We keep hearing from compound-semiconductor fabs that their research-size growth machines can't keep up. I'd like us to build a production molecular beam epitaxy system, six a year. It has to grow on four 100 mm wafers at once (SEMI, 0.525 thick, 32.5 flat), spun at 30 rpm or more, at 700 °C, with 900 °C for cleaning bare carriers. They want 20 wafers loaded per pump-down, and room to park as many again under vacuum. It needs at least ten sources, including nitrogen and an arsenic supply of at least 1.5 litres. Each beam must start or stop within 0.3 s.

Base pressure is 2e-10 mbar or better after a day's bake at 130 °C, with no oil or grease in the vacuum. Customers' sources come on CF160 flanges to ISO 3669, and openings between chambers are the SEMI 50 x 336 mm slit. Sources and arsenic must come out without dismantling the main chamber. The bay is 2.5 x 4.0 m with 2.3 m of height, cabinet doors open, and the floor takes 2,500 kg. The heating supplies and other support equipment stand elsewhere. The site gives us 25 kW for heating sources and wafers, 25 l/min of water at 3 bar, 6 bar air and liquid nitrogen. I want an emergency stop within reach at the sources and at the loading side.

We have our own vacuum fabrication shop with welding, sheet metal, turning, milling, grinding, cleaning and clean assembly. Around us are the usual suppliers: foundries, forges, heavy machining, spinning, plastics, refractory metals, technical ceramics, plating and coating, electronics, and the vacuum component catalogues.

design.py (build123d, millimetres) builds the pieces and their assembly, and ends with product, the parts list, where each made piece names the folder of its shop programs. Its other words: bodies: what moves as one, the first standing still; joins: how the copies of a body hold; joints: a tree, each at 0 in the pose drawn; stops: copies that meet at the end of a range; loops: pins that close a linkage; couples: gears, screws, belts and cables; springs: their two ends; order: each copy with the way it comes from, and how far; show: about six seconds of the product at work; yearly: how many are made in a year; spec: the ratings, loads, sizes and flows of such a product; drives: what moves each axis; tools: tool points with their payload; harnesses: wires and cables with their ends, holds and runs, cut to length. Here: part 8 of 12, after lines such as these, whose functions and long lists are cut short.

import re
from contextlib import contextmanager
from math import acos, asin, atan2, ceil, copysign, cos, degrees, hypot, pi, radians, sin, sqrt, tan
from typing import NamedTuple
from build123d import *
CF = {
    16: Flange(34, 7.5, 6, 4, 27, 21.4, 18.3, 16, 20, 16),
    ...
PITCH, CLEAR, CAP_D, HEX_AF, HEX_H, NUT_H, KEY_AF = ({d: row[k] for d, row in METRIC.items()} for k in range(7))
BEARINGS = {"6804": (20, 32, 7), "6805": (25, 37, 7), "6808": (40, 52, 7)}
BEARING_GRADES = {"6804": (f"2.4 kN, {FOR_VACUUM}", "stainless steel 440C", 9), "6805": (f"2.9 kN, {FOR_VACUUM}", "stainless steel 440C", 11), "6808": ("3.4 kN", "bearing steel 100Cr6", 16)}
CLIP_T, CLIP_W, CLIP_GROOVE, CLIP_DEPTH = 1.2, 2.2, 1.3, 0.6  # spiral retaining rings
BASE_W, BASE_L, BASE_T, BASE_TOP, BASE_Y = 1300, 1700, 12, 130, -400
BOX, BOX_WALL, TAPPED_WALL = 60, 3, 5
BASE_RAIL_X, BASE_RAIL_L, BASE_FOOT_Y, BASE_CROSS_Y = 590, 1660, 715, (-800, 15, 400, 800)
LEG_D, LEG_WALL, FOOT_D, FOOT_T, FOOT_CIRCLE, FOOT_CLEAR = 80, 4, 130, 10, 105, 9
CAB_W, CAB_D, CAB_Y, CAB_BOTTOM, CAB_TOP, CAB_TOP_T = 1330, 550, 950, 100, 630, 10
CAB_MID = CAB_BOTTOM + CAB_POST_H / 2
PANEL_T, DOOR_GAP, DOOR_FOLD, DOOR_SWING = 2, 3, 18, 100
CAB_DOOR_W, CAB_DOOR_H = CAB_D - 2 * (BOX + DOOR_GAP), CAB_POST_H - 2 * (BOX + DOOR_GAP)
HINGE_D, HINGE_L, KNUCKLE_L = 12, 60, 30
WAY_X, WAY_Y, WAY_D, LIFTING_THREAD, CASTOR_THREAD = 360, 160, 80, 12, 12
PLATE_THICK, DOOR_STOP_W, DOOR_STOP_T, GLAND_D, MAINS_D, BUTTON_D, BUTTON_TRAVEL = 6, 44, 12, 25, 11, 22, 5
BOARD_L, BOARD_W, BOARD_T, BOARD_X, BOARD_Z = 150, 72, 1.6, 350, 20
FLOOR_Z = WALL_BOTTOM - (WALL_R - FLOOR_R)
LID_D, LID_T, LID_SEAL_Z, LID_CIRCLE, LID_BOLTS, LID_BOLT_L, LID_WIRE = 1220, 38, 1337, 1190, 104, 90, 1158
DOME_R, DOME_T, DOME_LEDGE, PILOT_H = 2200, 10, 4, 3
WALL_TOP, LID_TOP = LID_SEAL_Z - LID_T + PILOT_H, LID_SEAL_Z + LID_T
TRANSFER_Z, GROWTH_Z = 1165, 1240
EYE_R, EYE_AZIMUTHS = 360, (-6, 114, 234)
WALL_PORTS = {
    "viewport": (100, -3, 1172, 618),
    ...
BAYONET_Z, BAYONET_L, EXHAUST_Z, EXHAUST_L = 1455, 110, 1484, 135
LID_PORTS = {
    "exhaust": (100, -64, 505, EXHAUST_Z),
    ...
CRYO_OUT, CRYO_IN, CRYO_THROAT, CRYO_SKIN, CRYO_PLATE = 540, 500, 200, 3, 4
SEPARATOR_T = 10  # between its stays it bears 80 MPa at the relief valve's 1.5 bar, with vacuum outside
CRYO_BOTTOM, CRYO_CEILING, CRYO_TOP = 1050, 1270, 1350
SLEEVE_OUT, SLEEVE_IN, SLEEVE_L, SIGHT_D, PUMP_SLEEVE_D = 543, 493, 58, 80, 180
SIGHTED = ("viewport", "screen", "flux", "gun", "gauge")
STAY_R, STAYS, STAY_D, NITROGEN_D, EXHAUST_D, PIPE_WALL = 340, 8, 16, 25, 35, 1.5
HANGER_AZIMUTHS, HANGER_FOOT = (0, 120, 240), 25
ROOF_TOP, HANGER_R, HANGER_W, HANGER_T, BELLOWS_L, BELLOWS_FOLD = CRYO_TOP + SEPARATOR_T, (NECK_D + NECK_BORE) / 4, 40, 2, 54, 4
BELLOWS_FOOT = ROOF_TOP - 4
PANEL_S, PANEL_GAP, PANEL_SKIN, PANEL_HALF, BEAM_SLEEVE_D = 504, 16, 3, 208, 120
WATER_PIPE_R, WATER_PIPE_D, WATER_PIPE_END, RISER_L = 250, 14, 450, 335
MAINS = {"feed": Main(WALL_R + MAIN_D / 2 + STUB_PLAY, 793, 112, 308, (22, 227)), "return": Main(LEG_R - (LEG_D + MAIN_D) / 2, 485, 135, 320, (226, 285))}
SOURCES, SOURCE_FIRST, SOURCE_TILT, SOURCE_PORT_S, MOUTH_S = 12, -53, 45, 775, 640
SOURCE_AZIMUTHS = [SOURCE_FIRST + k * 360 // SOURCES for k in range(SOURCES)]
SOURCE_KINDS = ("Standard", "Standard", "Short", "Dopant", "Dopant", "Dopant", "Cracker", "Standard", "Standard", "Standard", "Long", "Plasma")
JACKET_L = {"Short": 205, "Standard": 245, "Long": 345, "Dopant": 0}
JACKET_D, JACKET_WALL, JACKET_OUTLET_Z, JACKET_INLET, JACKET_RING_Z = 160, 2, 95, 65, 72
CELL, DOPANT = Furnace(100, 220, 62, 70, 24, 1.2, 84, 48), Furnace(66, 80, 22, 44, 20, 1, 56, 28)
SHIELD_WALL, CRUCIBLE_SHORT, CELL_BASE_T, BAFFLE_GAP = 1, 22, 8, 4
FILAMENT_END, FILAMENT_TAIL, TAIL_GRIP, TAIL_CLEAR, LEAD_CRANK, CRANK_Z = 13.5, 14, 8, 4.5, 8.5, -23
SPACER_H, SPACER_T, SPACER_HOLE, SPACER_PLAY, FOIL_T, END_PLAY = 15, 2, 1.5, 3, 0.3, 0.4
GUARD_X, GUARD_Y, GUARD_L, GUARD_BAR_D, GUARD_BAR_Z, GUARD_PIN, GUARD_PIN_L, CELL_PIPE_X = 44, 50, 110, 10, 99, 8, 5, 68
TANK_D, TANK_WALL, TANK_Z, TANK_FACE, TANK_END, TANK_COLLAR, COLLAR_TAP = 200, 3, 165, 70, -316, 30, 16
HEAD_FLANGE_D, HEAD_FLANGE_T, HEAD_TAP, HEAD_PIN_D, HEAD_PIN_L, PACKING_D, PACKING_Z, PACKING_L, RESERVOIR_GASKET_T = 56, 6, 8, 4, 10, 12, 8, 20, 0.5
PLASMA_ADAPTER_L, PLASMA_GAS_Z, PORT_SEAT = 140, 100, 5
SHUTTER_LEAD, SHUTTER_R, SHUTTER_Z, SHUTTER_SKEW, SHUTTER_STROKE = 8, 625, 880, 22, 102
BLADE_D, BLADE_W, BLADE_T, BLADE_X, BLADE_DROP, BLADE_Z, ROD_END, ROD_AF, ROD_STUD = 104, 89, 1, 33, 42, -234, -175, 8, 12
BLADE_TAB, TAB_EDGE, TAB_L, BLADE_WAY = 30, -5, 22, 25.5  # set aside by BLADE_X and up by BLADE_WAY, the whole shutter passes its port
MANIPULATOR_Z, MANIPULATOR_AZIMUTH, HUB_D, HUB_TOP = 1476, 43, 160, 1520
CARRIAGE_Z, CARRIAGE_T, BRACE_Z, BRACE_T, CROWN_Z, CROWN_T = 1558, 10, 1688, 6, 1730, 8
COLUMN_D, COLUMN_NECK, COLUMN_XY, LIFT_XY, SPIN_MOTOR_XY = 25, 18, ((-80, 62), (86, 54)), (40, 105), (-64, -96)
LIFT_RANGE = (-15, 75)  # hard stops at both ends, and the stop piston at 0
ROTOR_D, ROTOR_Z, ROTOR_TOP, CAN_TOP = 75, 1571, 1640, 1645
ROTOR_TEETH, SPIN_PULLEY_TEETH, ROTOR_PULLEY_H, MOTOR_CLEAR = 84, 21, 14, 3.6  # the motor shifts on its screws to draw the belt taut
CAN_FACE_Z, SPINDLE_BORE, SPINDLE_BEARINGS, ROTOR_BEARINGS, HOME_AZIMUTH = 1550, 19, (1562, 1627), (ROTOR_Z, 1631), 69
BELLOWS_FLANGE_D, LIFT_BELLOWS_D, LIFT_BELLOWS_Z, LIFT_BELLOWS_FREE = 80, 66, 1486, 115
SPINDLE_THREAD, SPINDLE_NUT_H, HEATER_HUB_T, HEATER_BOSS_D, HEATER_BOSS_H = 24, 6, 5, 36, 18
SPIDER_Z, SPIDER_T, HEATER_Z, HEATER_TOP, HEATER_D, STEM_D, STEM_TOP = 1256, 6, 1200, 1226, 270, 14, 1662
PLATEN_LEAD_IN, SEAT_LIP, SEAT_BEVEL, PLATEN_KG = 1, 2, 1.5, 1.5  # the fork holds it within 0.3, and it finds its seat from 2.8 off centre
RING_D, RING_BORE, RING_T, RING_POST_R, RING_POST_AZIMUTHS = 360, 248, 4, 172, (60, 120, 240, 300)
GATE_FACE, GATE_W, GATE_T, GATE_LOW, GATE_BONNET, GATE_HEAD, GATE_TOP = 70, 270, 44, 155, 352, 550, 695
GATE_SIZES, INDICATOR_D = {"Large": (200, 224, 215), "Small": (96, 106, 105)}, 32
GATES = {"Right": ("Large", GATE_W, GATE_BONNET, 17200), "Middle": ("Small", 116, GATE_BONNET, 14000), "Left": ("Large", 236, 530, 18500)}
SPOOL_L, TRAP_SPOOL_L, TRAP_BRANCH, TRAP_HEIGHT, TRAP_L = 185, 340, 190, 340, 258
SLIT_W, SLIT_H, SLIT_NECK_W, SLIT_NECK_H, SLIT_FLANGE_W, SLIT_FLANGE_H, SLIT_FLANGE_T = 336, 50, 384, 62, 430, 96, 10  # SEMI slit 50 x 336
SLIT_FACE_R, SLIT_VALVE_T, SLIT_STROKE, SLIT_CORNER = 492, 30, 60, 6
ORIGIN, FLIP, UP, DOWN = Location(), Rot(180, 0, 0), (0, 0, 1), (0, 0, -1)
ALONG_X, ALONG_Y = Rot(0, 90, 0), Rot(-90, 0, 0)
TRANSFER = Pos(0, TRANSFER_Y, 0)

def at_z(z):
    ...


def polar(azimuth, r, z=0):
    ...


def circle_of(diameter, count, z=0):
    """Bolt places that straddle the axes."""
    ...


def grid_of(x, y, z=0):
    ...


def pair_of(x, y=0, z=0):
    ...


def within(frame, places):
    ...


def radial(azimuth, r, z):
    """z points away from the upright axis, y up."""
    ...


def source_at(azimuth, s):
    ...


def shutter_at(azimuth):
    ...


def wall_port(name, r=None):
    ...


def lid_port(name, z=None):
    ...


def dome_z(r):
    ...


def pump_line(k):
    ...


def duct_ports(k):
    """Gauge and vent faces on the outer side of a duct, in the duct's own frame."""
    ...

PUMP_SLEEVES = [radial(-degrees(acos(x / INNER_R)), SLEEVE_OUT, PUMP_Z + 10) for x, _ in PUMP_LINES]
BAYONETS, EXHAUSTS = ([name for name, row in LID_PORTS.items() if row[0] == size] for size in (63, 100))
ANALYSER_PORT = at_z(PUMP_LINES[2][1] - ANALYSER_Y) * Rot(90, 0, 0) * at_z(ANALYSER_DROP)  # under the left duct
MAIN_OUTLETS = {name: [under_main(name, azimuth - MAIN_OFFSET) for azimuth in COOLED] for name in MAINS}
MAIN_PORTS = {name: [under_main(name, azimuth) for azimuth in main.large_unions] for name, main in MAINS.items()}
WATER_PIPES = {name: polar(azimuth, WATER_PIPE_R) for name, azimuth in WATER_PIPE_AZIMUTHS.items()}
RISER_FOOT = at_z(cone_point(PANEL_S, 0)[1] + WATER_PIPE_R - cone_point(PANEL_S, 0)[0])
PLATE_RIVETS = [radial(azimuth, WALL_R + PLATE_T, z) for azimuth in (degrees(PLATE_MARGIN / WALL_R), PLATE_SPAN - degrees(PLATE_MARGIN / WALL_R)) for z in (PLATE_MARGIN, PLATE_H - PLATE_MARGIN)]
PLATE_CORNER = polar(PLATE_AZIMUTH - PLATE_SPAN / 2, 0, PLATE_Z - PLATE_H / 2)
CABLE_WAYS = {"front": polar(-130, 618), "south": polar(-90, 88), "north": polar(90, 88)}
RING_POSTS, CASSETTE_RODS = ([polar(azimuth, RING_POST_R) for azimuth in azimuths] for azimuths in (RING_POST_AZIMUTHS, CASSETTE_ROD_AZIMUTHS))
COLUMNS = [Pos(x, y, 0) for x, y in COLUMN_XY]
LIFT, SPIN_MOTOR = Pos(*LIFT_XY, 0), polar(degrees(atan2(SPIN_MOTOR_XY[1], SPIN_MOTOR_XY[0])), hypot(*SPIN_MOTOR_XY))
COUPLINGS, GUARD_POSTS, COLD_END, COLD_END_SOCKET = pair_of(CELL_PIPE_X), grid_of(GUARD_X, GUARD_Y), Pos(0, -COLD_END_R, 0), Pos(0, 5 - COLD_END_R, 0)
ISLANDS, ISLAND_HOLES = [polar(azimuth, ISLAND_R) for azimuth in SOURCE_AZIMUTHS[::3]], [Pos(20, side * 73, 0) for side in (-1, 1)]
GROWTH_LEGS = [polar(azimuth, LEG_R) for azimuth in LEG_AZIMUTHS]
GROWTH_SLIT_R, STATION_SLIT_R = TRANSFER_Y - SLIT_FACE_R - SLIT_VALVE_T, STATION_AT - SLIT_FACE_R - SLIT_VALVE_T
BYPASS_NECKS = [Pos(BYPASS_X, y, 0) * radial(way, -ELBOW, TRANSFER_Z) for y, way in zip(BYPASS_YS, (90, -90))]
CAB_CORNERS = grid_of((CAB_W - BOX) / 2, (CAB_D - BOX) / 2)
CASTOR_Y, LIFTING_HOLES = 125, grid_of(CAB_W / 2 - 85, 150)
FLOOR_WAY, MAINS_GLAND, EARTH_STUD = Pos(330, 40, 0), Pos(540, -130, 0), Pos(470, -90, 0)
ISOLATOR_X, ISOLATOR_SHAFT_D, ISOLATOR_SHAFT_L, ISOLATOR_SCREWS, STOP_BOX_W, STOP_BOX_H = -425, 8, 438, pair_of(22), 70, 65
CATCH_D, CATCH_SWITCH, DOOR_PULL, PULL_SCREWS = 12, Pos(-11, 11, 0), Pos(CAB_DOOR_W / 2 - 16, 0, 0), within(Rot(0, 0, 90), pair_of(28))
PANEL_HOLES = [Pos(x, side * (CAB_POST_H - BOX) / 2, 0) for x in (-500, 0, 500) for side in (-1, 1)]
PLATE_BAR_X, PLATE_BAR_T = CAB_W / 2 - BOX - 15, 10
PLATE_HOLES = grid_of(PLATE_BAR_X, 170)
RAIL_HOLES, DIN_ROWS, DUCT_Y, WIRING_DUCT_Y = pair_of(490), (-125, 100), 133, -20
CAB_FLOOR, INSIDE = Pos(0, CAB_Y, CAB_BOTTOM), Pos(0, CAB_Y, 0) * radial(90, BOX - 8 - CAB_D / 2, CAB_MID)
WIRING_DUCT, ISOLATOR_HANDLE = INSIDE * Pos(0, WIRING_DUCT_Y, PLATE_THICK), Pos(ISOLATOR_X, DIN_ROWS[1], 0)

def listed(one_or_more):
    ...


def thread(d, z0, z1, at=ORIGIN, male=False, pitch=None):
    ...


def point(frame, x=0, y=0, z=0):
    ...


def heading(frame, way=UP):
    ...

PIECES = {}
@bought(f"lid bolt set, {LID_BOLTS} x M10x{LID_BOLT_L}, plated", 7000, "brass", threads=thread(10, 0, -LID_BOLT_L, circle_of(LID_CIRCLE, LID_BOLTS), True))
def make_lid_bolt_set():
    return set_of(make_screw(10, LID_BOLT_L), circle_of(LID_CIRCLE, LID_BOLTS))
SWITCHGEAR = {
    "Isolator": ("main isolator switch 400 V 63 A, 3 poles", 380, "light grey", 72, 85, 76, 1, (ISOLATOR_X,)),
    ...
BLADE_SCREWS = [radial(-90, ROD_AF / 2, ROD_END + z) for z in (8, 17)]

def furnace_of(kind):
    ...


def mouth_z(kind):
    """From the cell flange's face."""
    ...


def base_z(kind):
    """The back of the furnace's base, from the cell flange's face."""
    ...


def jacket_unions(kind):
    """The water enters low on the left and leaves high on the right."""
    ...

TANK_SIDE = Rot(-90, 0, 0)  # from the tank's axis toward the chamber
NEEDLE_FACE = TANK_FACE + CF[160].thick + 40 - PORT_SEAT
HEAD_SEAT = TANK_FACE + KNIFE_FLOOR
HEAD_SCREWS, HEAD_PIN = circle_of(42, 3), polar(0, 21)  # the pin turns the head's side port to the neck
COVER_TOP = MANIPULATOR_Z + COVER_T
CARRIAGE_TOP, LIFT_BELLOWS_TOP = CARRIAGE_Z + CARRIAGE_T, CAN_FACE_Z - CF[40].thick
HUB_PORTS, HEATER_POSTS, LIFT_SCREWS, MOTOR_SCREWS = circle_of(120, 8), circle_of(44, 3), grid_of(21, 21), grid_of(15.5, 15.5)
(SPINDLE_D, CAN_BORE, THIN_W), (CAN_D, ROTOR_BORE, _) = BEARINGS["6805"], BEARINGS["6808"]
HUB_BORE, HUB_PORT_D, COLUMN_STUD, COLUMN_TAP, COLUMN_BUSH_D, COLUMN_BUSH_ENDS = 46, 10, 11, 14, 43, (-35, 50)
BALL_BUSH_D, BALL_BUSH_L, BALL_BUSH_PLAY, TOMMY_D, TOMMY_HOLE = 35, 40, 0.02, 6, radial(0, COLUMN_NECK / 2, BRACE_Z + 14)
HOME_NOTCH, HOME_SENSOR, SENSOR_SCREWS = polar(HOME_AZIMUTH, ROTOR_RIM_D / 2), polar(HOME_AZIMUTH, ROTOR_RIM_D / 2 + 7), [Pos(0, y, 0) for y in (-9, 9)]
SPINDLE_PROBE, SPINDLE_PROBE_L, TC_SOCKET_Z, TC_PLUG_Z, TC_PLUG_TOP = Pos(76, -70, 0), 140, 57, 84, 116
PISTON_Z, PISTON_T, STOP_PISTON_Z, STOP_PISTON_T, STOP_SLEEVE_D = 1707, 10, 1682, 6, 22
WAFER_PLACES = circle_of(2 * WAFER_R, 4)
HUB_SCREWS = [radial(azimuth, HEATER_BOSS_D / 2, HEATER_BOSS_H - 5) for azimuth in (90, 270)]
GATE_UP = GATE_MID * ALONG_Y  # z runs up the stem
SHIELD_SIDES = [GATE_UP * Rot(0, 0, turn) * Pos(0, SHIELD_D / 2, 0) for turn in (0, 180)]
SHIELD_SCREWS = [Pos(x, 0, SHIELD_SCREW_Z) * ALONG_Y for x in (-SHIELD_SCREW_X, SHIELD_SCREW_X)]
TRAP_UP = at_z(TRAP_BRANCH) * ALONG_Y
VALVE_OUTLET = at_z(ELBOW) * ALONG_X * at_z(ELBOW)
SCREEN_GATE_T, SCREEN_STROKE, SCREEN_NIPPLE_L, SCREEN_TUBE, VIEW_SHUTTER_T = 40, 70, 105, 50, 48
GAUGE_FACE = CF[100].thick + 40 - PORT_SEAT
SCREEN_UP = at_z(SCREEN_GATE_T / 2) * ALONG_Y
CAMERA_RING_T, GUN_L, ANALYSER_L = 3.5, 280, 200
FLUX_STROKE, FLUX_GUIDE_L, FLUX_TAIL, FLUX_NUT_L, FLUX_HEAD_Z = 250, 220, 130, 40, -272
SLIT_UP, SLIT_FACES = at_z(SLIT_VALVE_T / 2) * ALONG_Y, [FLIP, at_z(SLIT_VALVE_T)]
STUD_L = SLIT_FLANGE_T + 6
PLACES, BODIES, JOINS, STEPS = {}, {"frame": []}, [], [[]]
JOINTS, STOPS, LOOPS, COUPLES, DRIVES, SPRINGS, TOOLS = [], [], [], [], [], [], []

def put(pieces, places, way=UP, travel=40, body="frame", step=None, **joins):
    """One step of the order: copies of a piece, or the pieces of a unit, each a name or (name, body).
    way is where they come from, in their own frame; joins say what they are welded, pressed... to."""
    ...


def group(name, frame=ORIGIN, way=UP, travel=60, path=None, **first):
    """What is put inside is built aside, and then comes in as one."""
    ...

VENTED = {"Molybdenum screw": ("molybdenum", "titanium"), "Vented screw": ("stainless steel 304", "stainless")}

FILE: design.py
def screws(d, length, places, body="frame", aside=0, step=None, kind="Screw"):
    name = f"{kind} M{d}x{length}"
    PIECES[name] = {"bought": f"ISO4762 M{d}x{length}", "finish": "stainless"}
    if kind in VENTED:  # for blind holes in vacuum
        material, finish = VENTED[kind]
        PIECES[name] = {"bought": f"vented socket screw M{d}x{length}, {material}", "material": material, "finish": finish, "grams": round(0.007 * d**2 * (length + 2 * d)), "threads": thread(d, 0, -length, male=True)}
    for place in listed(places):
        path = {"path": [heading(place, (0, 0, length + 1)), heading(place, (aside, 0, 0))]} if aside else step
        put(name, place, travel=length + 1, body=body, step=path)


def gasket(size, face, body="frame"):
    f = CF[size]
    PIECES[f"CF{size} gasket"] = {"bought": f"CF copper gasket CF{size}", "material": "copper", "finish": "copper", "grams": round(0.014 * (f.recess**2 - f.gasket_bore**2))}
    return put(f"CF{size} gasket", face, travel=5, body=body)


def both_halves(name, place, lift, aside, turn=0, then=None):
    """Round a pipe the bolts go in from two sides, which are turned from y; then: a last move in the place's frame."""
    for side in (0, 180):
        half = place * Rot(0, 0, turn + side)
        put(name, half, step={"path": [heading(half, (0, 0, lift)), heading(half, (0, aside, 0)), *([heading(place, then)] if then else [])]})


def bolts(size, face, grip=None, nuts=False, halves=False, **way):
    """A flange's bolts, through what lies on the face."""
    f = CF[size]
    grip, circle, plated = grip or f.thick, circle_of(f.circle, f.bolts), {"material": "stainless steel 304", "finish": "brass"}
    length = 5 * ceil((grip + (f.thick + NUT_H[f.thread] + 1 if nuts else 1.1 * f.thread)) / 5)
    count, half = f.bolts // 2 if halves or size == 63 else f.bolts, f.bolts // 2
    name = f"CF{size} bolts {count} x M{f.thread}x{length}"
    PIECES[name] = {"bought": f"CF bolt set, {count} x M{f.thread}x{length}, plated", "grams": round(0.0062 * count * f.thread**2 * (length + 2 * f.thread)), "threads": thread(f.thread, 0, -length, circle[:count], True), **plated}
    if halves:
        both_halves(name, face * at_z(grip), length + 1, **{"aside": f.outside / 2 + 5, **way})
    else:
        put(name, [face * at_z(grip) * Rot(0, 0, 180 * k) for k in range(f.bolts // count)], travel=way.get("travel", length + 1))
    if nuts:
        PIECES[f"CF{size} nut set"] = {"bought": f"CF nut set, {half} x M{f.thread}, plated", "grams": 5 * half, "threads": thread(f.thread, 0, NUT_H[f.thread], circle[:half]), **plated}
        both_halves(f"CF{size} nut set", face * at_z(-f.thick) * FLIP, 14, f.outside / 2 + 5)


def flange_on(size, face, pieces, travel=30, nuts=False, halves=False, way=None, **joins):
    gasket(size, face)
    names = put(pieces, face, travel=travel, **joins)
    bolts(size, face, nuts=nuts, halves=halves, **(way or {}))
    return names


def weld_port(size, piece, face, wall, travel=70, turn=0):
    """A neck in a wall, and a tapped flange on it."""
    neck = put(piece, face, travel=travel, weld=wall)
    put(f"CF{size} tapped flange", face * Rot(0, 0, turn) * FLIP, DOWN, weld=neck)


def nipple_on(size, face, length, piece, near, far, **way):
    """A tube with a flange at each end, welded aside and bolted on."""
    gasket(size, face)
    with group(piece.lower(), face, travel=30):
        tube = put(piece, face * at_z(length))
        put(near, face, DOWN, weld=tube)
        put(far, face * at_z(length) * FLIP, DOWN, weld=tube)
    bolts(size, face, halves=True, **way)


def bearing(number, place, inner, outer, way=UP, travel=20, step=None):
    """inner, outer: the bodies of its rings."""
    grade, material, grams = BEARING_GRADES[number]
    for ring in ("inner", "outer"):
        PIECES[f"Bearing {number} {ring}"] = {"bought": "thin section bearing {} x {} x {}, radial, {}".format(*BEARINGS[number], grade), "material": material, "finish": "steel", "grams": grams}
    return put([(f"Bearing {number} inner", inner), (f"Bearing {number} outer", outer)], place, way, travel, step=step)


def retaining_ring(d, place, groove, body, way=UP, in_bore=False, travel=8):
    name = f"{'Bore' if in_bore else 'Shaft'} ring {d}"
    PIECES[name] = {"bought": f"spiral retaining ring for a {'bore' if in_bore else 'shaft'} of {d}, stainless", "material": "stainless spring steel 301", "finish": "stainless", "grams": round(0.065 * d, 1), "flexible": True}
    put(name, place, way, travel, body, snap=groove)


def pressed(*pairs):
    JOINS.extend([a, b, "press"] for a, b in pairs)


def joint(name, kind, on, frame, way=UP, travel=None, stops=(), **more):
    """The body that it moves has the joint's name."""
    JOINTS.append({"name": name, "type": kind, "on": on, "moves": name, "at": point(frame), "axis": heading(frame, way), **({"range": list(travel)} if travel else {}), **more})
    STOPS.extend({"joint": name, "at": end, "between": list(pair)} for end, pair in zip(travel or (), stops))


def drive(name, case, output, rated, peak, speed, brake=False, **more):
    DRIVES.append({"joint": name, "by": [case, output], "rated": rated, "peak": peak, "speed": speed, "brake": brake, **more})


def fit_base():
    with group("base"):
        plate = put("Base plate", at_z(BASE_TOP))
        under = Pos(0, BASE_Y, BASE_TOP - BASE_T - BOX / 2)
        rails = put("Base rail", [under * place * Rot(90, 0, 0) for place in pair_of(BASE_RAIL_X)], (0, -1, 0), weld=plate)
        put("Base cross member", [under * Pos(0, y, 0) * ALONG_X for y in BASE_CROSS_Y], (1, 0, 0), 70, weld=[plate, *rails])
        for rail, x in zip(rails, (-BASE_RAIL_X, BASE_RAIL_X)):
            feet = [Pos(x, BASE_Y + side * BASE_FOOT_Y, 0) for side in (-1, 1)]
            put("Foot boss", within(at_z(BASE_TOP - BASE_T - BOX), feet), DOWN, weld=rail)
        put("Levelling foot", within(Pos(0, BASE_Y, 0), grid_of(BASE_RAIL_X, BASE_FOOT_Y)), DOWN, 70)
        put("Cable grommet", within(at_z(BASE_TOP), CABLE_WAYS.values()), press=plate)
        for island in within(at_z(BASE_TOP), ISLANDS):
            put("Valve island", island)


def hang_door(name, piece, place, hinges, post, stop, **more):
    """The door opens clockwise about the hinges' z."""
    door = put(piece, place, body=name)
    for hinge in hinges:
        pin, socket = put(["Hinge pin half", ("Hinge socket half", name)], hinge, (1, 0, 0), 20, weld=post)
        JOINS.append([socket, door, "weld"])
    joint(name, "hinge", "frame", hinges[0], DOWN, (0, DOOR_SWING), [(door, stop), (socket, pin)], holds_by="hand", **more)


def fit_cabinet():
    cabinet = Pos(0, CAB_Y, 0)
    x, y, low, high = (CAB_W - BOX) / 2, (CAB_D - BOX) / 2, CAB_BOTTOM + BOX / 2, CAB_TOP - CAB_TOP_T - BOX / 2
    with group("cabinet", way=(0, 1, 0)):
        top = put("Cabinet top", cabinet * at_z(CAB_TOP))
        posts = put("Cabinet post", [cabinet * at_z(CAB_MID + BOX / 2) * corner * Rot(0, 0, 180 * (corner.position.Y < 0)) for corner in CAB_CORNERS], DOWN, weld=top)
        sills = []
        for side, ends in ((-1, posts[:2]), (1, posts[2:])):
            put("Cabinet top rail", cabinet * Pos(side * x, 0, high) * Rot(90, 0, 0), (side, 0, 0), 70, weld=ends)
            sills.append(put("Cabinet sill", cabinet * Pos(side * x, 0, low) * Rot(90, 0, 0), (0, -1, 0), weld=ends))
            put("Foot boss", [cabinet * Pos(side * x, end * y, CAB_BOTTOM) for end in (-1, 1)], DOWN, weld=sills[-1])
        lower = put("Cabinet long rail", [cabinet * Pos(0, end * y, low) * ALONG_X for end in (-1, 1)], (1, 0, 0), 70, weld=sills)
        for end, ends in ((-1, posts[::2]), (1, posts[1::2])):
            put("Cabinet long rail", cabinet * Pos(0, end * y, high) * ALONG_X, (0, end, 0), 70, weld=ends)
        for place, post in zip(pair_of(PLATE_BAR_X), (posts[2], posts[0])):
            put("Plate bar", INSIDE * place, weld=post)
        floor = put("Cabinet floor", CAB_FLOOR, DOWN, weld=lower)
        from_behind = {"path": [[0, 0, 150], [0, CAB_D, 0]]}
        put("Earth stud", CAB_FLOOR * EARTH_STUD, step=from_behind, weld=floor)
        doorways, catch = {}, Pos((CAB_D - DOOR_STOP_W) / 2 - BOX, 0, -PANEL_T)
        for name, azimuth, post, far_post in (("right door", 0, posts[2], posts[3]), ("left door", 180, posts[1], posts[0])):
            side = cabinet * Rot(0, 0, azimuth)
            hinges = [side * Pos((CAB_W + HINGE_D) / 2, -CAB_DOOR_W / 2 - DOOR_GAP / 2, CAB_MID + z) for z in (-130, 130)]
            opening = doorways[name] = side * radial(0, CAB_W / 2, CAB_MID)
            stop = put("Door stop", opening * catch, weld=far_post)
            hang_door(name, "Cabinet door", opening, hinges, post, stop)
        for name, opening in doorways.items():
            from_inside = {"path": [heading(opening, (0, 0, -150)), [0, CAB_D, 0]]}
            put("Door switch", opening * catch * CATCH_SWITCH, step=from_inside)
            put("Door pull", opening * DOOR_PULL, body=name)
            screws(4, 12, [opening * DOOR_PULL * place * at_z(-PANEL_T) * FLIP for place in PULL_SCREWS], name, step=from_inside)
        put("Castor", within(CAB_FLOOR, grid_of(x, CASTOR_Y)), DOWN, BOX + 5)
        put("Levelling foot", within(cabinet, CAB_CORNERS), DOWN)
        put("Top grommet", within(cabinet, pair_of(WAY_X, WAY_Y, CAB_TOP)), snap=top)
        put("Floor grommet", CAB_FLOOR * FLOOR_WAY, snap=floor)
        put("Mains gland", CAB_FLOOR * MAINS_GLAND * at_z(-PANEL_T), DOWN, snap=floor)
        with group("switchgear", INSIDE, travel=CAB_D):
            put("Mounting plate", INSIDE)
            rows = [INSIDE * Pos(0, height, PLATE_THICK) for height in DIN_ROWS]
            rails = put("Din rail", rows)
            put("Wiring duct", WIRING_DUCT)
            for device, (*_, row, places) in SWITCHGEAR.items():
                put(device, [rows[row] * Pos(along, 0, 0) for along in places], snap=rails[row])
            carrier = put("Board carrier", rows[0] * Pos(BOARD_X, 0, 0), snap=rails[0])
            put("Interlock board", rows[0] * Pos(BOARD_X, 0, BOARD_Z), snap=carrier)
        screws(5, 16, within(INSIDE * at_z(PLATE_THICK), PLATE_HOLES))
        trunk = INSIDE * Pos(0, DUCT_Y, 0) * FLIP
        put("Cable duct", trunk)
        back = cabinet * radial(90, CAB_D / 2, CAB_MID)
        with group("cabinet back", back, travel=ISOLATOR_SHAFT_L + 10):
            put("Cabinet back", back)
            put("Isolator handle", back * ISOLATOR_HANDLE * at_z(PANEL_T), travel=ISOLATOR_SHAFT_L + 5)
            screws(4, 12, [back * ISOLATOR_HANDLE * place * FLIP for place in ISOLATOR_SCREWS])
        screws(5, 16, within(back * at_z(PANEL_T), PANEL_HOLES))


def fit_post(name, place):
    with group(f"{name} post"):  # shimmed to its leg's height and anchored to the floor
        plate = put("Post plate", place)
        post = put("Floor post", place * at_z(CAB_TOP / 2), weld=plate)
        put("Post plate", place * at_z(CAB_TOP - FOOT_T), weld=post)


def fit_leg(piece, place, under):
    leg = put(piece, place * at_z(FOOT_T), DOWN, weld=under)
    put("Leg foot", place, DOWN, weld=leg)


def bolt_down(places, then=None):
    for place in places:
        both_halves("Foot screws", place * at_z(FOOT_T), 21, 30, then=then)


def fit_main(name, piece, on, branch, fittings):
    main = MAINS[name]
    with group(f"{name} main", way=DOWN, travel=380):
        ring = put(piece, ORIGIN, weld=on)
        for fitting, place in zip(fittings, MAIN_PORTS[name]):
            put(fitting, place, weld=ring)
        for azimuth, turn in ((main.start, 90), (main.start + main.span, -90)):
            put("Water main end", polar(azimuth, main.radius, main.z) * Rot(turn, 0, 0), weld=ring)
    put(branch, MAIN_OUTLETS[name], travel=5, weld=ring)


def fit_growth_chamber():
    legs = within(at_z(BASE_TOP), GROWTH_LEGS)
    with group("growth chamber"):  # TIG, from the vacuum side
        shell = put("Chamber shell", ORIGIN)
        put("Body flange", at_z(LID_SEAL_Z), weld=shell)
        head = put("Bottom head", ORIGIN, DOWN, weld=shell)
        fit_main("feed", "Water main", shell, "Water union", ("Restrictor union", "Large union"))
        for azimuth in SOURCE_AZIMUTHS:
            put("CF160 port", source_at(azimuth, SOURCE_PORT_S), weld=head)
            weld_port(100, "Shutter port", shutter_at(azimuth), shell)
        for name, row in WALL_PORTS.items():
            put("Screen port" if name == "screen" else f"CF{row[0]} port", wall_port(name), weld=shell)
        weld_port(40, "Growth bypass port", BYPASS_NECKS[0], shell, 80, 90)
        for k, piece in enumerate(("Right duct", "Middle duct", "Left duct")):
            tube = put(piece, pump_line(k), travel=260, weld=shell)
            put("CF200 weld flange", pump_line(k) * FLIP, DOWN, weld=tube)
            for place in duct_ports(k) if k != 1 else ():
                put("CF16 port", pump_line(k) * place, weld=tube)
            if k == 2:
                put("CF40 port", pump_line(k) * ANALYSER_PORT, weld=tube)
        put("Growth slit neck", radial(90, GROWTH_SLIT_R, TRANSFER_Z), travel=60, weld=shell)
        put("CF63 port", at_z(FLOOR_Z - 50) * FLIP, weld=head)
        put("Earth stud", polar(75, 150, FLOOR_Z) * FLIP, weld=head)
        put("Rating plate", PLATE_CORNER, (1, 0, 0))
        for place in within(PLATE_CORNER, PLATE_RIVETS):
            put("Plate pin", place, press=shell)
        tubes = put("Growth leg", within(at_z(FOOT_T), legs), DOWN, weld=head)
        fit_main("return", "Return main", tubes, "Branch flow switch", ("Flow switch", "Large union"))
        for leg, tube in zip(legs, tubes):
            put("Leg foot", leg, DOWN, weld=tube)
        flange_on(63, at_z(FLOOR_Z - 50) * FLIP, ["Small viewport", "Small window"])  # for the pyrometer
    bolt_down(legs)
    return head


def fit_shutter(number, azimuth):
    name, face = f"shutter {number}", shutter_at(azimuth)
    gasket(100, face)
    with group(name, face, path=[(0, 0, SHUTTER_STROKE), (-BLADE_X, BLADE_WAY, 0), (0, 0, 200)]):
        flange = put("Shutter flange", face)
        guide = put("Shutter guide", face, travel=60, weld=flange)
        with group(f"{name} rod", face, DOWN, 90):
            put("Shutter rod", face, body=name)
            armature = put("Shutter armature", face, body=name)
        bush = put("Shutter bush", face, DOWN, 210, press=guide)
        put("Shutter blade", face, (0, -1, 0), 10, body=name)
        screws(4, 12, [face * place * at_z(BLADE_T) for place in BLADE_SCREWS], name, kind="Molybdenum screw")
        case = put("Shutter actuator", face, travel=145)
    bolts(100, face)
    put("Shutter switch cover", face, (0, 1, 0), 20, snap=case)
    joint(name, "slide", "frame", face, UP, (0, SHUTTER_STROKE), [(armature, bush), (armature, guide)])
    drive(name, case, armature, 25, 25, 500)  # 1 bar on a ring piston of 24 x 16


def fit_water_panel(head):
    with group("water panel", travel=900):
        back = put("Water panel back", ORIGIN)
        pipes = put("Water pipe", [WATER_PIPES["feed"], WATER_PIPES["drain"]], DOWN, weld=back)
        with group("riser", travel=340):
            pipes = [*pipes, put("Return pipe", WATER_PIPES["return"], weld=back)]
            put("Panel riser", WATER_PIPES["return"] * RISER_FOOT * Rot(0, SOURCE_TILT, 0), weld=pipes[-1])
        rims = [put(rim, ORIGIN, weld=back) for rim in ("Water panel inner rim", "Water panel outer rim")]
        face = put("Water panel face", ORIGIN, travel=330, weld=rims)
        for azimuth in SOURCE_AZIMUTHS:
            put("Beam sleeve", source_at(azimuth, PANEL_S), weld=[back, face])
    JOINS.extend([water_pipe, head, "weld"] for water_pipe in pipes)
    for water_pipe, place, (piece, stub) in zip(pipes, WATER_PIPES.values(), (("Large union", 4), ("Drain cock", 0), ("Large union", 4))):
        put(piece, place * at_z(WATER_PIPE_END - stub) * FLIP, weld=water_pipe)


def fit_lid():
    put("Lid wire", at_z(LID_SEAL_Z))
    with group("lid", travel=320):
        ring = put("Lid flange", at_z(LID_SEAL_Z))
        dome = put("Lid dome", ORIGIN, weld=ring)
        neck = put("Neck flange", at_z(MANIPULATOR_Z) * Rot(0, 0, MANIPULATOR_AZIMUTH), weld=dome)
        for azimuth in EYE_AZIMUTHS:
            put("Lifting eye", polar(azimuth, EYE_R, dome_z(EYE_R)) * Rot(0, degrees(asin(EYE_R / DOME_R)), 0), weld=dome)
        for name, row in LID_PORTS.items():
            if row[0] < 100:
                put("CF40 port" if name == "spare" else f"CF{row[0]} long port", lid_port(name), travel=70, weld=dome)
            else:
                weld_port(row[0], f"CF{row[0]} long port", lid_port(name), dome)
        with group("cryopanel", way=DOWN, travel=300):
            foot = put("Cryopanel foot ring", at_z(CRYO_BOTTOM - CRYO_PLATE))
            inner = put("Cryopanel inner skin", ORIGIN, weld=foot)
            floor = put("Separator floor", at_z(CRYO_CEILING), weld=inner)
            throat = put("Separator throat", at_z(CRYO_CEILING + SEPARATOR_T), weld=floor)
            stays = put("Separator stay", circle_of(2 * STAY_R, STAYS, CRYO_CEILING + SEPARATOR_T), weld=floor)
            outer = put("Cryopanel outer skin", ORIGIN, travel=320, weld=foot)
            roof = put("Separator roof", at_z(CRYO_TOP), weld=[outer, throat, *stays])
            for piece, place in [*(("Sight sleeve", wall_port(name, SLEEVE_OUT)) for name in SIGHTED), *(("Pump sleeve", place) for place in PUMP_SLEEVES), ("Slit sleeve", radial(90, SLEEVE_OUT, TRANSFER_Z))]:
                put(piece, place, travel=100, weld=[inner, outer])
            put("Panel hanger", [polar(azimuth, HANGER_R) for azimuth in HANGER_AZIMUTHS], weld=[roof, neck])
            pipes = {}
            for name, kind in [*((name, "Nitrogen") for name in BAYONETS), *((name, "Exhaust") for name in EXHAUSTS)]:
                bellows = put(f"{kind} bellows", lid_port(name, BELLOWS_FOOT), weld=roof)
                pipes[name] = put(f"{kind} pipe", lid_port(name, BELLOWS_FOOT + BELLOWS_L), weld=bellows)
        for name in BAYONETS:
            flange_on(63, lid_port(name), "Nitrogen bayonet", 120, weld=pipes[name])
        for name in EXHAUSTS:
            flange_on(100, lid_port(name), "Exhaust bayonet", 145, weld=pipes[name])
        put("Level sensor", lid_port("level") * at_z(BAYONET_L), travel=290, weld=pipes["level"])
        put("Nitrogen relief valve", lid_port("relief") * at_z(BAYONET_L), weld=pipes["relief"])
    put("Lid bolt set", at_z(LID_TOP), travel=LID_BOLT_L + 1)
    flange_on(40, lid_port("spare"), "CF40 blank")
    flange_on(40, lid_port("valve") * Rot(0, 0, 180), "Hand valve", halves=True)
    flange_on(40, lid_port("valve") * Rot(0, 0, 180) * VALVE_OUTLET, "CF40 blank")
    flange_on(160, lid_port("pump"), "Lid pump", 150, halves=True)


def fit_platen(name, place, on, body, wafers=True):
    """It comes in from -x, just above its seat."""
    with group(f"{name} platen", place, path=[(0, 0, 3), (-330, 0, 0)]):
        platen = put("Platen", place, body=body, rests=on)
        if wafers:
            put("Wafer", within(place * at_z(1), WAFER_PLACES), body=body, rests=platen)


def fit_manipulator():
    frame, holder = Rot(0, 0, MANIPULATOR_AZIMUTH), Rot(0, 0, -90)
    motor, probe = frame * SPIN_MOTOR, frame * SPINDLE_PROBE * at_z(COVER_TOP)
    put("Cover wire", at_z(MANIPULATOR_Z))
    with group("manipulator", travel=340):
        flange = put("Manipulator flange", frame)
        put("Signal feedthrough", within(frame * at_z(HUB_TOP), HUB_PORTS), weld=flange)
        put(["Spindle thermocouple", "Thermocouple plug"], probe, travel=SPINDLE_PROBE_L + 5, weld=flange)
        bellows = put("Lift bellows", at_z(LIFT_BELLOWS_Z), weld=flange)
        with group("carriage", travel=320):
            carriage = put("Lift carriage", frame * at_z(CARRIAGE_Z), body="lift")
            put("Bellows flange", at_z(CAN_FACE_Z) * FLIP, body="lift", weld=carriage)
            for column in within(frame * at_z(CARRIAGE_Z), COLUMNS):
                bush = put("Column bush", column, travel=50, body="lift", press=carriage)
                for z, way in ((COLUMN_BUSH_ENDS[0], DOWN), (COLUMN_BUSH_ENDS[1] - BALL_BUSH_L, UP)):
                    put("Ball bushing", column * at_z(z), way, BALL_BUSH_L + 5, "lift", press=bush)
            case, motor_shaft = put(["Spin motor", ("Spin motor shaft", "spin motor")], motor * at_z(CARRIAGE_Z), DOWN, body="lift")
            screws(3, 14, within(motor * at_z(CARRIAGE_TOP), MOTOR_SCREWS), "lift")
            pulley = put("Spin pulley", motor * at_z(ROTOR_Z), body="spin motor", clamp=motor_shaft)
        gasket(40, at_z(CAN_FACE_Z), "lift")
        with group("spin drive", travel=400):
            can = put("Drive can", ORIGIN, body="lift")
            put("Heater stem", at_z(HEATER_TOP), DOWN, 120, body="lift", braze=can)
            put("Heater feedthrough", at_z(STEM_TOP), travel=480, body="lift", weld=can)
            with group("spindle", way=DOWN, travel=450):
                shaft = put("Spin shaft", ORIGIN, body="spin")
                lower = bearing("6805", at_z(SPINDLE_BEARINGS[0]), "spin", "lift", travel=90)
                put("Inner magnet", ORIGIN, travel=75, body="spin", press=shaft)
                upper = bearing("6805", at_z(SPINDLE_BEARINGS[1]), "spin", "lift")
                retaining_ring(SPINDLE_D, at_z(SPINDLE_BEARINGS[1] + THIN_W), shaft, "spin")
                pressed((lower[0], shaft), (upper[0], shaft), (lower[1], can), (upper[1], can))
            retaining_ring(CAN_BORE, at_z(SPINDLE_BEARINGS[0] - CLIP_T), can, "lift", DOWN, in_bore=True, travel=370)
        screws(6, 20, circle_of(CF[40].circle, CF[40].bolts, CAN_FACE_Z + CF[40].thick), "lift", step={"from": list(UP), "travel": 125}, kind="Vented screw")
        put("Holder spider", holder * at_z(SPIDER_Z), DOWN, 70, body="spin")
        put("Spindle nut", at_z(SPIDER_Z), DOWN, 70, body="spin")
        with group("heater", way=DOWN):
            put("Heater hub", at_z(HEATER_TOP), DOWN, body="lift")
            put("Heater can", at_z(HEATER_TOP), DOWN, body="lift")
            put("Substrate heater", at_z(HEATER_TOP), DOWN, body="lift")
            screws(4, 12, within(at_z(HEATER_TOP + HEATER_HUB_T), HEATER_POSTS), "lift", kind="Molybdenum screw")
        screws(4, 12, within(at_z(HEATER_TOP), HUB_SCREWS), "lift", kind="Molybdenum screw")
        with group("rotor", travel=110):
            rotor = put("Drive rotor", frame, body="spin")
            upper = bearing("6808", at_z(ROTOR_BEARINGS[1]), "lift", "spin", DOWN, 70)
            put("Outer magnet", ORIGIN, DOWN, 65, body="spin", glue=rotor)
            lower = bearing("6808", at_z(ROTOR_BEARINGS[0]), "lift", "spin", DOWN)
            pressed((lower[0], can), (upper[0], can), (lower[1], rotor), (upper[1], rotor))
        retaining_ring(CAN_D, at_z(ROTOR_BEARINGS[1] + THIN_W), can, "lift", travel=40)
        put("Home sensor", frame * at_z(CARRIAGE_TOP) * HOME_SENSOR, body="lift")
        belt = put("Spin belt", motor * Pos(-hypot(*SPIN_MOTOR_XY), 0, ROTOR_Z + 4), body="lift", step={"in_place": "wound"})  # laid round the motor's pulley, then slid down onto the rotor's teeth
        put("Guide column", within(frame, COLUMNS), travel=130)
        put("Column brace", frame * at_z(BRACE_Z), travel=50)
        put("Column spacer", within(frame * at_z(BRACE_Z + BRACE_T), COLUMNS))
        cylinder, piston, stop = put(["Lift cylinder", ("Lift rod", "lift"), ("Lift stop piston", "lift stop")], frame * LIFT, travel=180)
        put("Column crown", frame * at_z(CROWN_Z), travel=70)
        screws(8, 20, within(frame * at_z(CROWN_Z + CROWN_T), COLUMNS))
        screws(5, 16, within(frame * LIFT * at_z(CROWN_Z + CROWN_T), LIFT_SCREWS))
        put("Holder post", within(holder * at_z(TRANSFER_Z + SEAT_LIP), RING_POSTS), DOWN, body="spin")
        screws(4, 12, within(holder * at_z(SPIDER_Z + SPIDER_T), RING_POSTS), "spin", kind="Molybdenum screw")
        ring = put("Holder ring", holder * at_z(TRANSFER_Z), DOWN, body="spin")
        screws(4, 12, [holder * place * at_z(TRANSFER_Z - RING_T) * FLIP for place in RING_POSTS], "spin", kind="Molybdenum screw")
        fit_platen("growth", holder * at_z(TRANSFER_Z), ring, "spin")
    put("Cover bolt set", frame * at_z(COVER_TOP), travel=51)
    joint("lift stop", "slide", "frame", frame * LIFT * at_z(STOP_PISTON_Z), UP, (LIFT_RANGE[0], 0), [(stop, cylinder)] * 2)
    joint("lift", "slide", "frame", frame * LIFT * at_z(CARRIAGE_Z), UP, LIFT_RANGE, [(piston, cylinder)] * 2, after={"lift stop": LIFT_RANGE[0]})
    joint("spin", "hinge", "lift", at_z(ROTOR_Z))
    joint("spin motor", "hinge", "lift", motor * at_z(CARRIAGE_Z))
    COUPLES.append({"follows": "spin motor", "drive": "spin", "ratio": ROTOR_TEETH / SPIN_PULLEY_TEETH, "between": [pulley, rotor], "belt": belt})
    drive("lift", cylinder, piston, 630, 630, 30, brake=True)  # 6 bar on the rod side of a bore of 40, against 410 N of vacuum and weight
    drive("lift stop", cylinder, stop, 630, 630, 30)
    drive("spin", case, motor_shaft, 1.2, 1.8, 240)
    SPRINGS.append({"copy": bellows, "from": ["frame", [0, 0, LIFT_BELLOWS_Z]], "to": ["lift", [0, 0, LIFT_BELLOWS_TOP]]})  # its top is welded to the bellows flange
    TOOLS.append({"on": ring, "at": [0, 0, TRANSFER_Z], "payload_kg": PLATEN_KG})


BETWEEN_SOURCES, SOCKET_DOWN = {"turn": 90, "then": (0, 150, 0)}, Rot(0, 0, 180)


def fit_jacket(kind, port):
    length = JACKET_L[kind]
    tube = put(f"{kind} jacket tube", port)
    upper = put("CF160 weld flange", port, DOWN, weld=tube)
    sleeve = put(f"{kind} jacket sleeve", port, travel=length, weld=upper)
    put("Jacket ring", port * at_z(JACKET_RING_Z), travel=length, weld=sleeve)
    put("CF160 weld flange", port * at_z(length) * FLIP, DOWN, weld=[tube, sleeve])
    for place in jacket_unions(kind):
        put("Water union", port * place, weld=sleeve)


FURNACE_PIECES = {"Cell": ("Shield cap", "Spacer ring"), "Dopant": ("Dopant cap", "Dopant spacer ring")}


def fit_furnace(number, kind, size, port, flange, feedthrough, step=None):
    cap, spacer = FURNACE_PIECES[size]
    face, mouth = port * at_z(JACKET_L[kind]), port * at_z(MOUTH_S - SOURCE_PORT_S)
    back = mouth * at_z(furnace_of(kind).length)
    support = put(f"{kind} stalk", face, DOWN, braze=flange)
    with group(f"furnace {number}", port, DOWN):
        shield = put(f"{size} shield", mouth)
        lip = put(cap, mouth, DOWN, weld=shield)
        with group(f"heater {number}", port, travel=CELL.length + 10):
            put(f"{size} foil", mouth)
            put(spacer, mouth * at_z(SHIELD_WALL + END_PLAY), DOWN, SPACER_H)
            put(spacer, back * FLIP, DOWN, SPACER_H)
            wire = put(f"{size} heater", mouth, step={"in_place": "threaded"})
        put(f"{size} base", back, weld=[shield, support])
    put(feedthrough, face, travel=30 - base_z(kind), step=step, weld=flange, crimp=wire)
    return mouth, lip


def fit_cell(number, kind, port):
    length, size = JACKET_L[kind], "Dopant" if kind == "Dopant" else "Cell"
    face, back = port * at_z(length), port * at_z(length + CF[160].thick)
    gasket(160, face)
    with group(f"cell {number}", port, travel=length + 140):
        flange = put(f"{size} flange", face * SOCKET_DOWN)
        mouth, lip = fit_furnace(number, kind, size, port * SOCKET_DOWN, flange, f"{kind} feedthroughs")
        if length:
            couplings = put("Cell coupling", within(face, COUPLINGS), weld=flange)
            with group(f"shroud {number}", port, DOWN, 20 - mouth_z(kind)):
                loop = put(f"{kind} cooling loop", face, weld=couplings)
                put("Cooling shroud", mouth, (0, 1, 0), CELL_PIPE_X + 5, braze=loop)
            for y in (-GUARD_Y, GUARD_Y):
                posts = put("Guard post", within(back, pair_of(GUARD_X, y)), weld=flange)
                put("Guard bar", back * Pos(0, y, GUARD_BAR_Z) * ALONG_X, travel=115, weld=posts)
        put(f"{size} crucible", mouth, DOWN, CELL.length, rests=lip)
    bolts(160, face, **({"nuts": True} if length else {"halves": True, **BETWEEN_SOURCES}))

def fit_cracker(number, port):
    tank, face = port * at_z(TANK_Z) * ALONG_Y, port * Rot(0, 0, 90)
    top, end = tank * at_z(TANK_FACE), tank * at_z(TANK_END) * FLIP
    gasket(160, port)
    with group("cracker", port, travel=140):
        flange = put("Cracker flange", face)
        neck = put("Cracker neck", port, weld=flange)
        fit_furnace(number, "Dopant", "Dopant", face, flange, "Cracker power lead", {"path": [heading(face, leg) for leg in ((0, 0, CF[160].thick), (0, LEAD_CRANK, 0), (0, 0, 60))]})
        with group("cracker tank", port):
            shell = put("Cracker tank", tank, weld=neck)
            for mouth in (top, end):
                put("Cracker collar", mouth, weld=shell)
        gasket(160, top)
        with group("cracker insert", tank, travel=360):
            cover = put("Cracker cover", top)
            put("CF40 port", tank * at_z(NEEDLE_FACE), weld=cover)
            put("Reservoir heater", tank, DOWN, 70, weld=cover)
            with group("cracker valve", tank, DOWN, 290):
                head = put("Cracker valve head", tank)
                put("Needle packing", tank, travel=70, press=head)
                put("Head pin", tank * HEAD_PIN * at_z(HEAD_SEAT - HEAD_FLANGE_T), press=head)
            screws(4, 12, [tank * place * at_z(HEAD_SEAT - HEAD_FLANGE_T) * FLIP for place in HEAD_SCREWS], aside=60, kind="Molybdenum screw")
        bolts(160, top, halves=True, turn=90)
        put("Reservoir gasket", tank, DOWN, 305)
        put("Cracker reservoir", tank, DOWN, 305)
        flange_on(160, end, "Cracker floor", halves=True)
        put("Cracking tube", tank * TANK_SIDE, travel=260)
        case, needle = flange_on(40, tank * at_z(NEEDLE_FACE), ["Needle drive", ("Needle", "needle")], 140, halves=True)
    bolts(160, port, halves=True, **BETWEEN_SOURCES)
    joint("needle", "slide", "frame", tank, UP, (0, 4), [(needle, head), (needle, case)])
    drive("needle", case, needle, 200, 300, 2, brake=True)


def fit_sources():
    for number, (azimuth, kind) in enumerate(zip(SOURCE_AZIMUTHS, SOURCE_KINDS), 1):
        port = source_at(azimuth, SOURCE_PORT_S)
        if kind == "Cracker":
            fit_cracker(number, port)
        elif kind == "Plasma":
            nipple_on(160, port, PLASMA_ADAPTER_L, "Plasma neck", "Plasma adapter", "CF63 tapped flange", turn=90)
            flange_on(63, port * at_z(PLASMA_ADAPTER_L), "Plasma source", 278, halves=True, way={"turn": 90})
        elif kind == "Dopant":
            fit_cell(number, kind, port)
        else:
            gasket(160, port)
            with group(f"source {number}", port, travel=140):
                fit_jacket(kind, port)
                fit_cell(number, kind, port)
            bolts(160, port, halves=True, **BETWEEN_SOURCES)


def fit_pump_line(k):
    name, line, inner = f"gate {k + 1}", list(GATES)[k], pump_line(k)
    size, outer = GATES[line][0], inner * at_z(GATE_FACE)
    end = outer * at_z(TRAP_SPOOL_L if k == 2 else SPOOL_L)
    gasket(200, inner)
    body, gate, actuator = put([f"{line} valve body", (f"{size} valve gate", name), "Valve actuator"], inner)
    bolts(200, inner * FLIP, halves=True, aside=132 if k else 105)
    for side in SHIELD_SIDES:
        put("Left stem cover" if k == 2 else "Stem cover", inner * side, (0, 1, 0), 48)
        screws(4, 12, within(inner * side, SHIELD_SCREWS))
    joint(name, "slide", "frame", inner * GATE_UP, UP, (-GATE_SIZES[size][2], 0), [(gate, body)] * 2)
    drive(name, actuator, gate, 1800, 1800, 70, brake=True)
    gasket(200, outer)
    with group(f"spool {k + 1}", outer):
        tube = put("Tee tube" if k == 2 else "Spool tube", outer)
        put("CF200 weld flange", outer, DOWN, weld=tube)
        put("CF250 weld flange", end * FLIP, DOWN, weld=tube)
        if k == 2:
            weld_port(100, "Trap tube", outer * TRAP_UP * at_z(TRAP_HEIGHT), tube)
    bolts(200, outer, halves=True)
    if k == 2:
        flange_on(100, outer * TRAP_UP * at_z(TRAP_HEIGHT), ["Sublimation pump", "Sublimation head"], 270)
    if k != 1:
        flange_on(250, end, ["Cryopump vessel", "Cryopump motor"], nuts=True, halves=True)
        return
    gasket(250, end)
    with group("roughing trap", end):
        cover = put("Roughing cover", end)
        tube = put("Trap tube", end * FLIP, DOWN, weld=cover)
        plate = put("Trap end", end * at_z(TRAP_L), weld=tube)
        outlet = end * at_z(TRAP_L + 40) * Rot(0, 0, -90)
        put("CF40 port", outlet, weld=plate)
    bolts(250, end, nuts=True, halves=True)
    flange_on(40, outlet, "Hand valve", halves=True)
    flange_on(40, outlet * VALVE_OUTLET, "CF40 blank")  # a pump cart takes its place for roughing


def fit_instruments():
    for name, piece in (("front spare", "CF40 blank"), ("rear spare", "Burst disc")):
        flange_on(40, wall_port(name), piece)
    housing, probe = flange_on(63, wall_port("flux"), ["Flux gauge", ("Flux probe", "flux probe")], 330)
    joint("flux probe", "slide", "frame", wall_port("flux"), DOWN, (0, FLUX_STROKE), [(probe, housing)] * 2)
    drive("flux probe", housing, probe, 100, 150, 25)
    flange_on(63, wall_port("gun"), "Electron gun", 60, halves=True)
    flange_on(40, pump_line(2) * ANALYSER_PORT, "Gas analyser", 70, halves=True)
    face = wall_port("gauge")
    gasket(100, face)
    with group("gauge adapter", face):
        adapter = put("Gauge adapter", face)
        put("CF40 port", face * at_z(GAUGE_FACE), weld=adapter)
    bolts(100, face)
    flange_on(40, face * at_z(GAUGE_FACE), "Ion gauge", 70)
    for k, vent in ((0, "Vent valve"), (2, ["Vent line", "Vent actuator"])):
        for piece, place in zip(("Duct gauge", vent), duct_ports(k)):
            flange_on(16, pump_line(k) * place, piece, halves=True)

    face = wall_port("viewport")
    gasket(100, face)
    _, actuator, flap = put(["Viewport shutter", "Viewport shutter actuator", ("Viewport flap", "viewport flap")], face)
    gasket(100, face * at_z(VIEW_SHUTTER_T))
    put(["Large viewport", "Large window"], face * at_z(VIEW_SHUTTER_T))
    bolts(100, face, VIEW_SHUTTER_T + CF[100].thick)
    joint("viewport flap", "hinge", "frame", face * at_z(VIEW_SHUTTER_T / 2), (0, 1, 0), (0, 90))
    drive("viewport flap", actuator, flap, 0.5, 0.5, 180)

    face = wall_port("screen")
    gasket(63, face)
    body, gate = put(["Screen valve body", ("Screen valve gate", "screen gate")], face)
    bolts(63, face * FLIP, halves=True, turn=90)
    nipple_on(63, face * at_z(SCREEN_GATE_T), SCREEN_NIPPLE_L, "Screen nipple", "Screen flange", "Screen tapped flange")
    window = face * at_z(SCREEN_GATE_T + SCREEN_NIPPLE_L)
    gasket(63, window)
    put("Phosphor screen", window)
    put("Screen camera", window * at_z(CF[63].thick))
    bolts(63, window, CF[63].thick + CAMERA_RING_T)
    joint("screen gate", "slide", "frame", face * SCREEN_UP, UP, (-SCREEN_STROKE, 0), [(gate, body)] * 2)
    drive("screen gate", body, gate, 480, 480, 70, brake=True)


def fit_slit_valve(name, azimuth, way):
    face = TRANSFER * radial(azimuth, SLIT_FACE_R, TRANSFER_Z)
    with group(f"{name} valve", face, way, 40):
        body, gate = put(["Slit valve body", ("Slit valve gate", name)], face)
        for side in SLIT_FACES:
            put("Slit seal", face * side, travel=25)
    joint(name, "slide", "frame", face * SLIT_UP, UP, (0, SLIT_STROKE), [(gate, body)] * 2)
    drive(name, body, gate, 1100, 1100, 60, brake=True)


def slit_nuts(azimuth, outer, aside=150):
    face = TRANSFER * radial(azimuth, SLIT_FACE_R, TRANSFER_Z)
    both_halves("Slit nut set", face * (at_z(SLIT_VALVE_T) if outer else FLIP) * at_z(SLIT_FLANGE_T), STUD_L - SLIT_FLANGE_T + 0.3, aside)
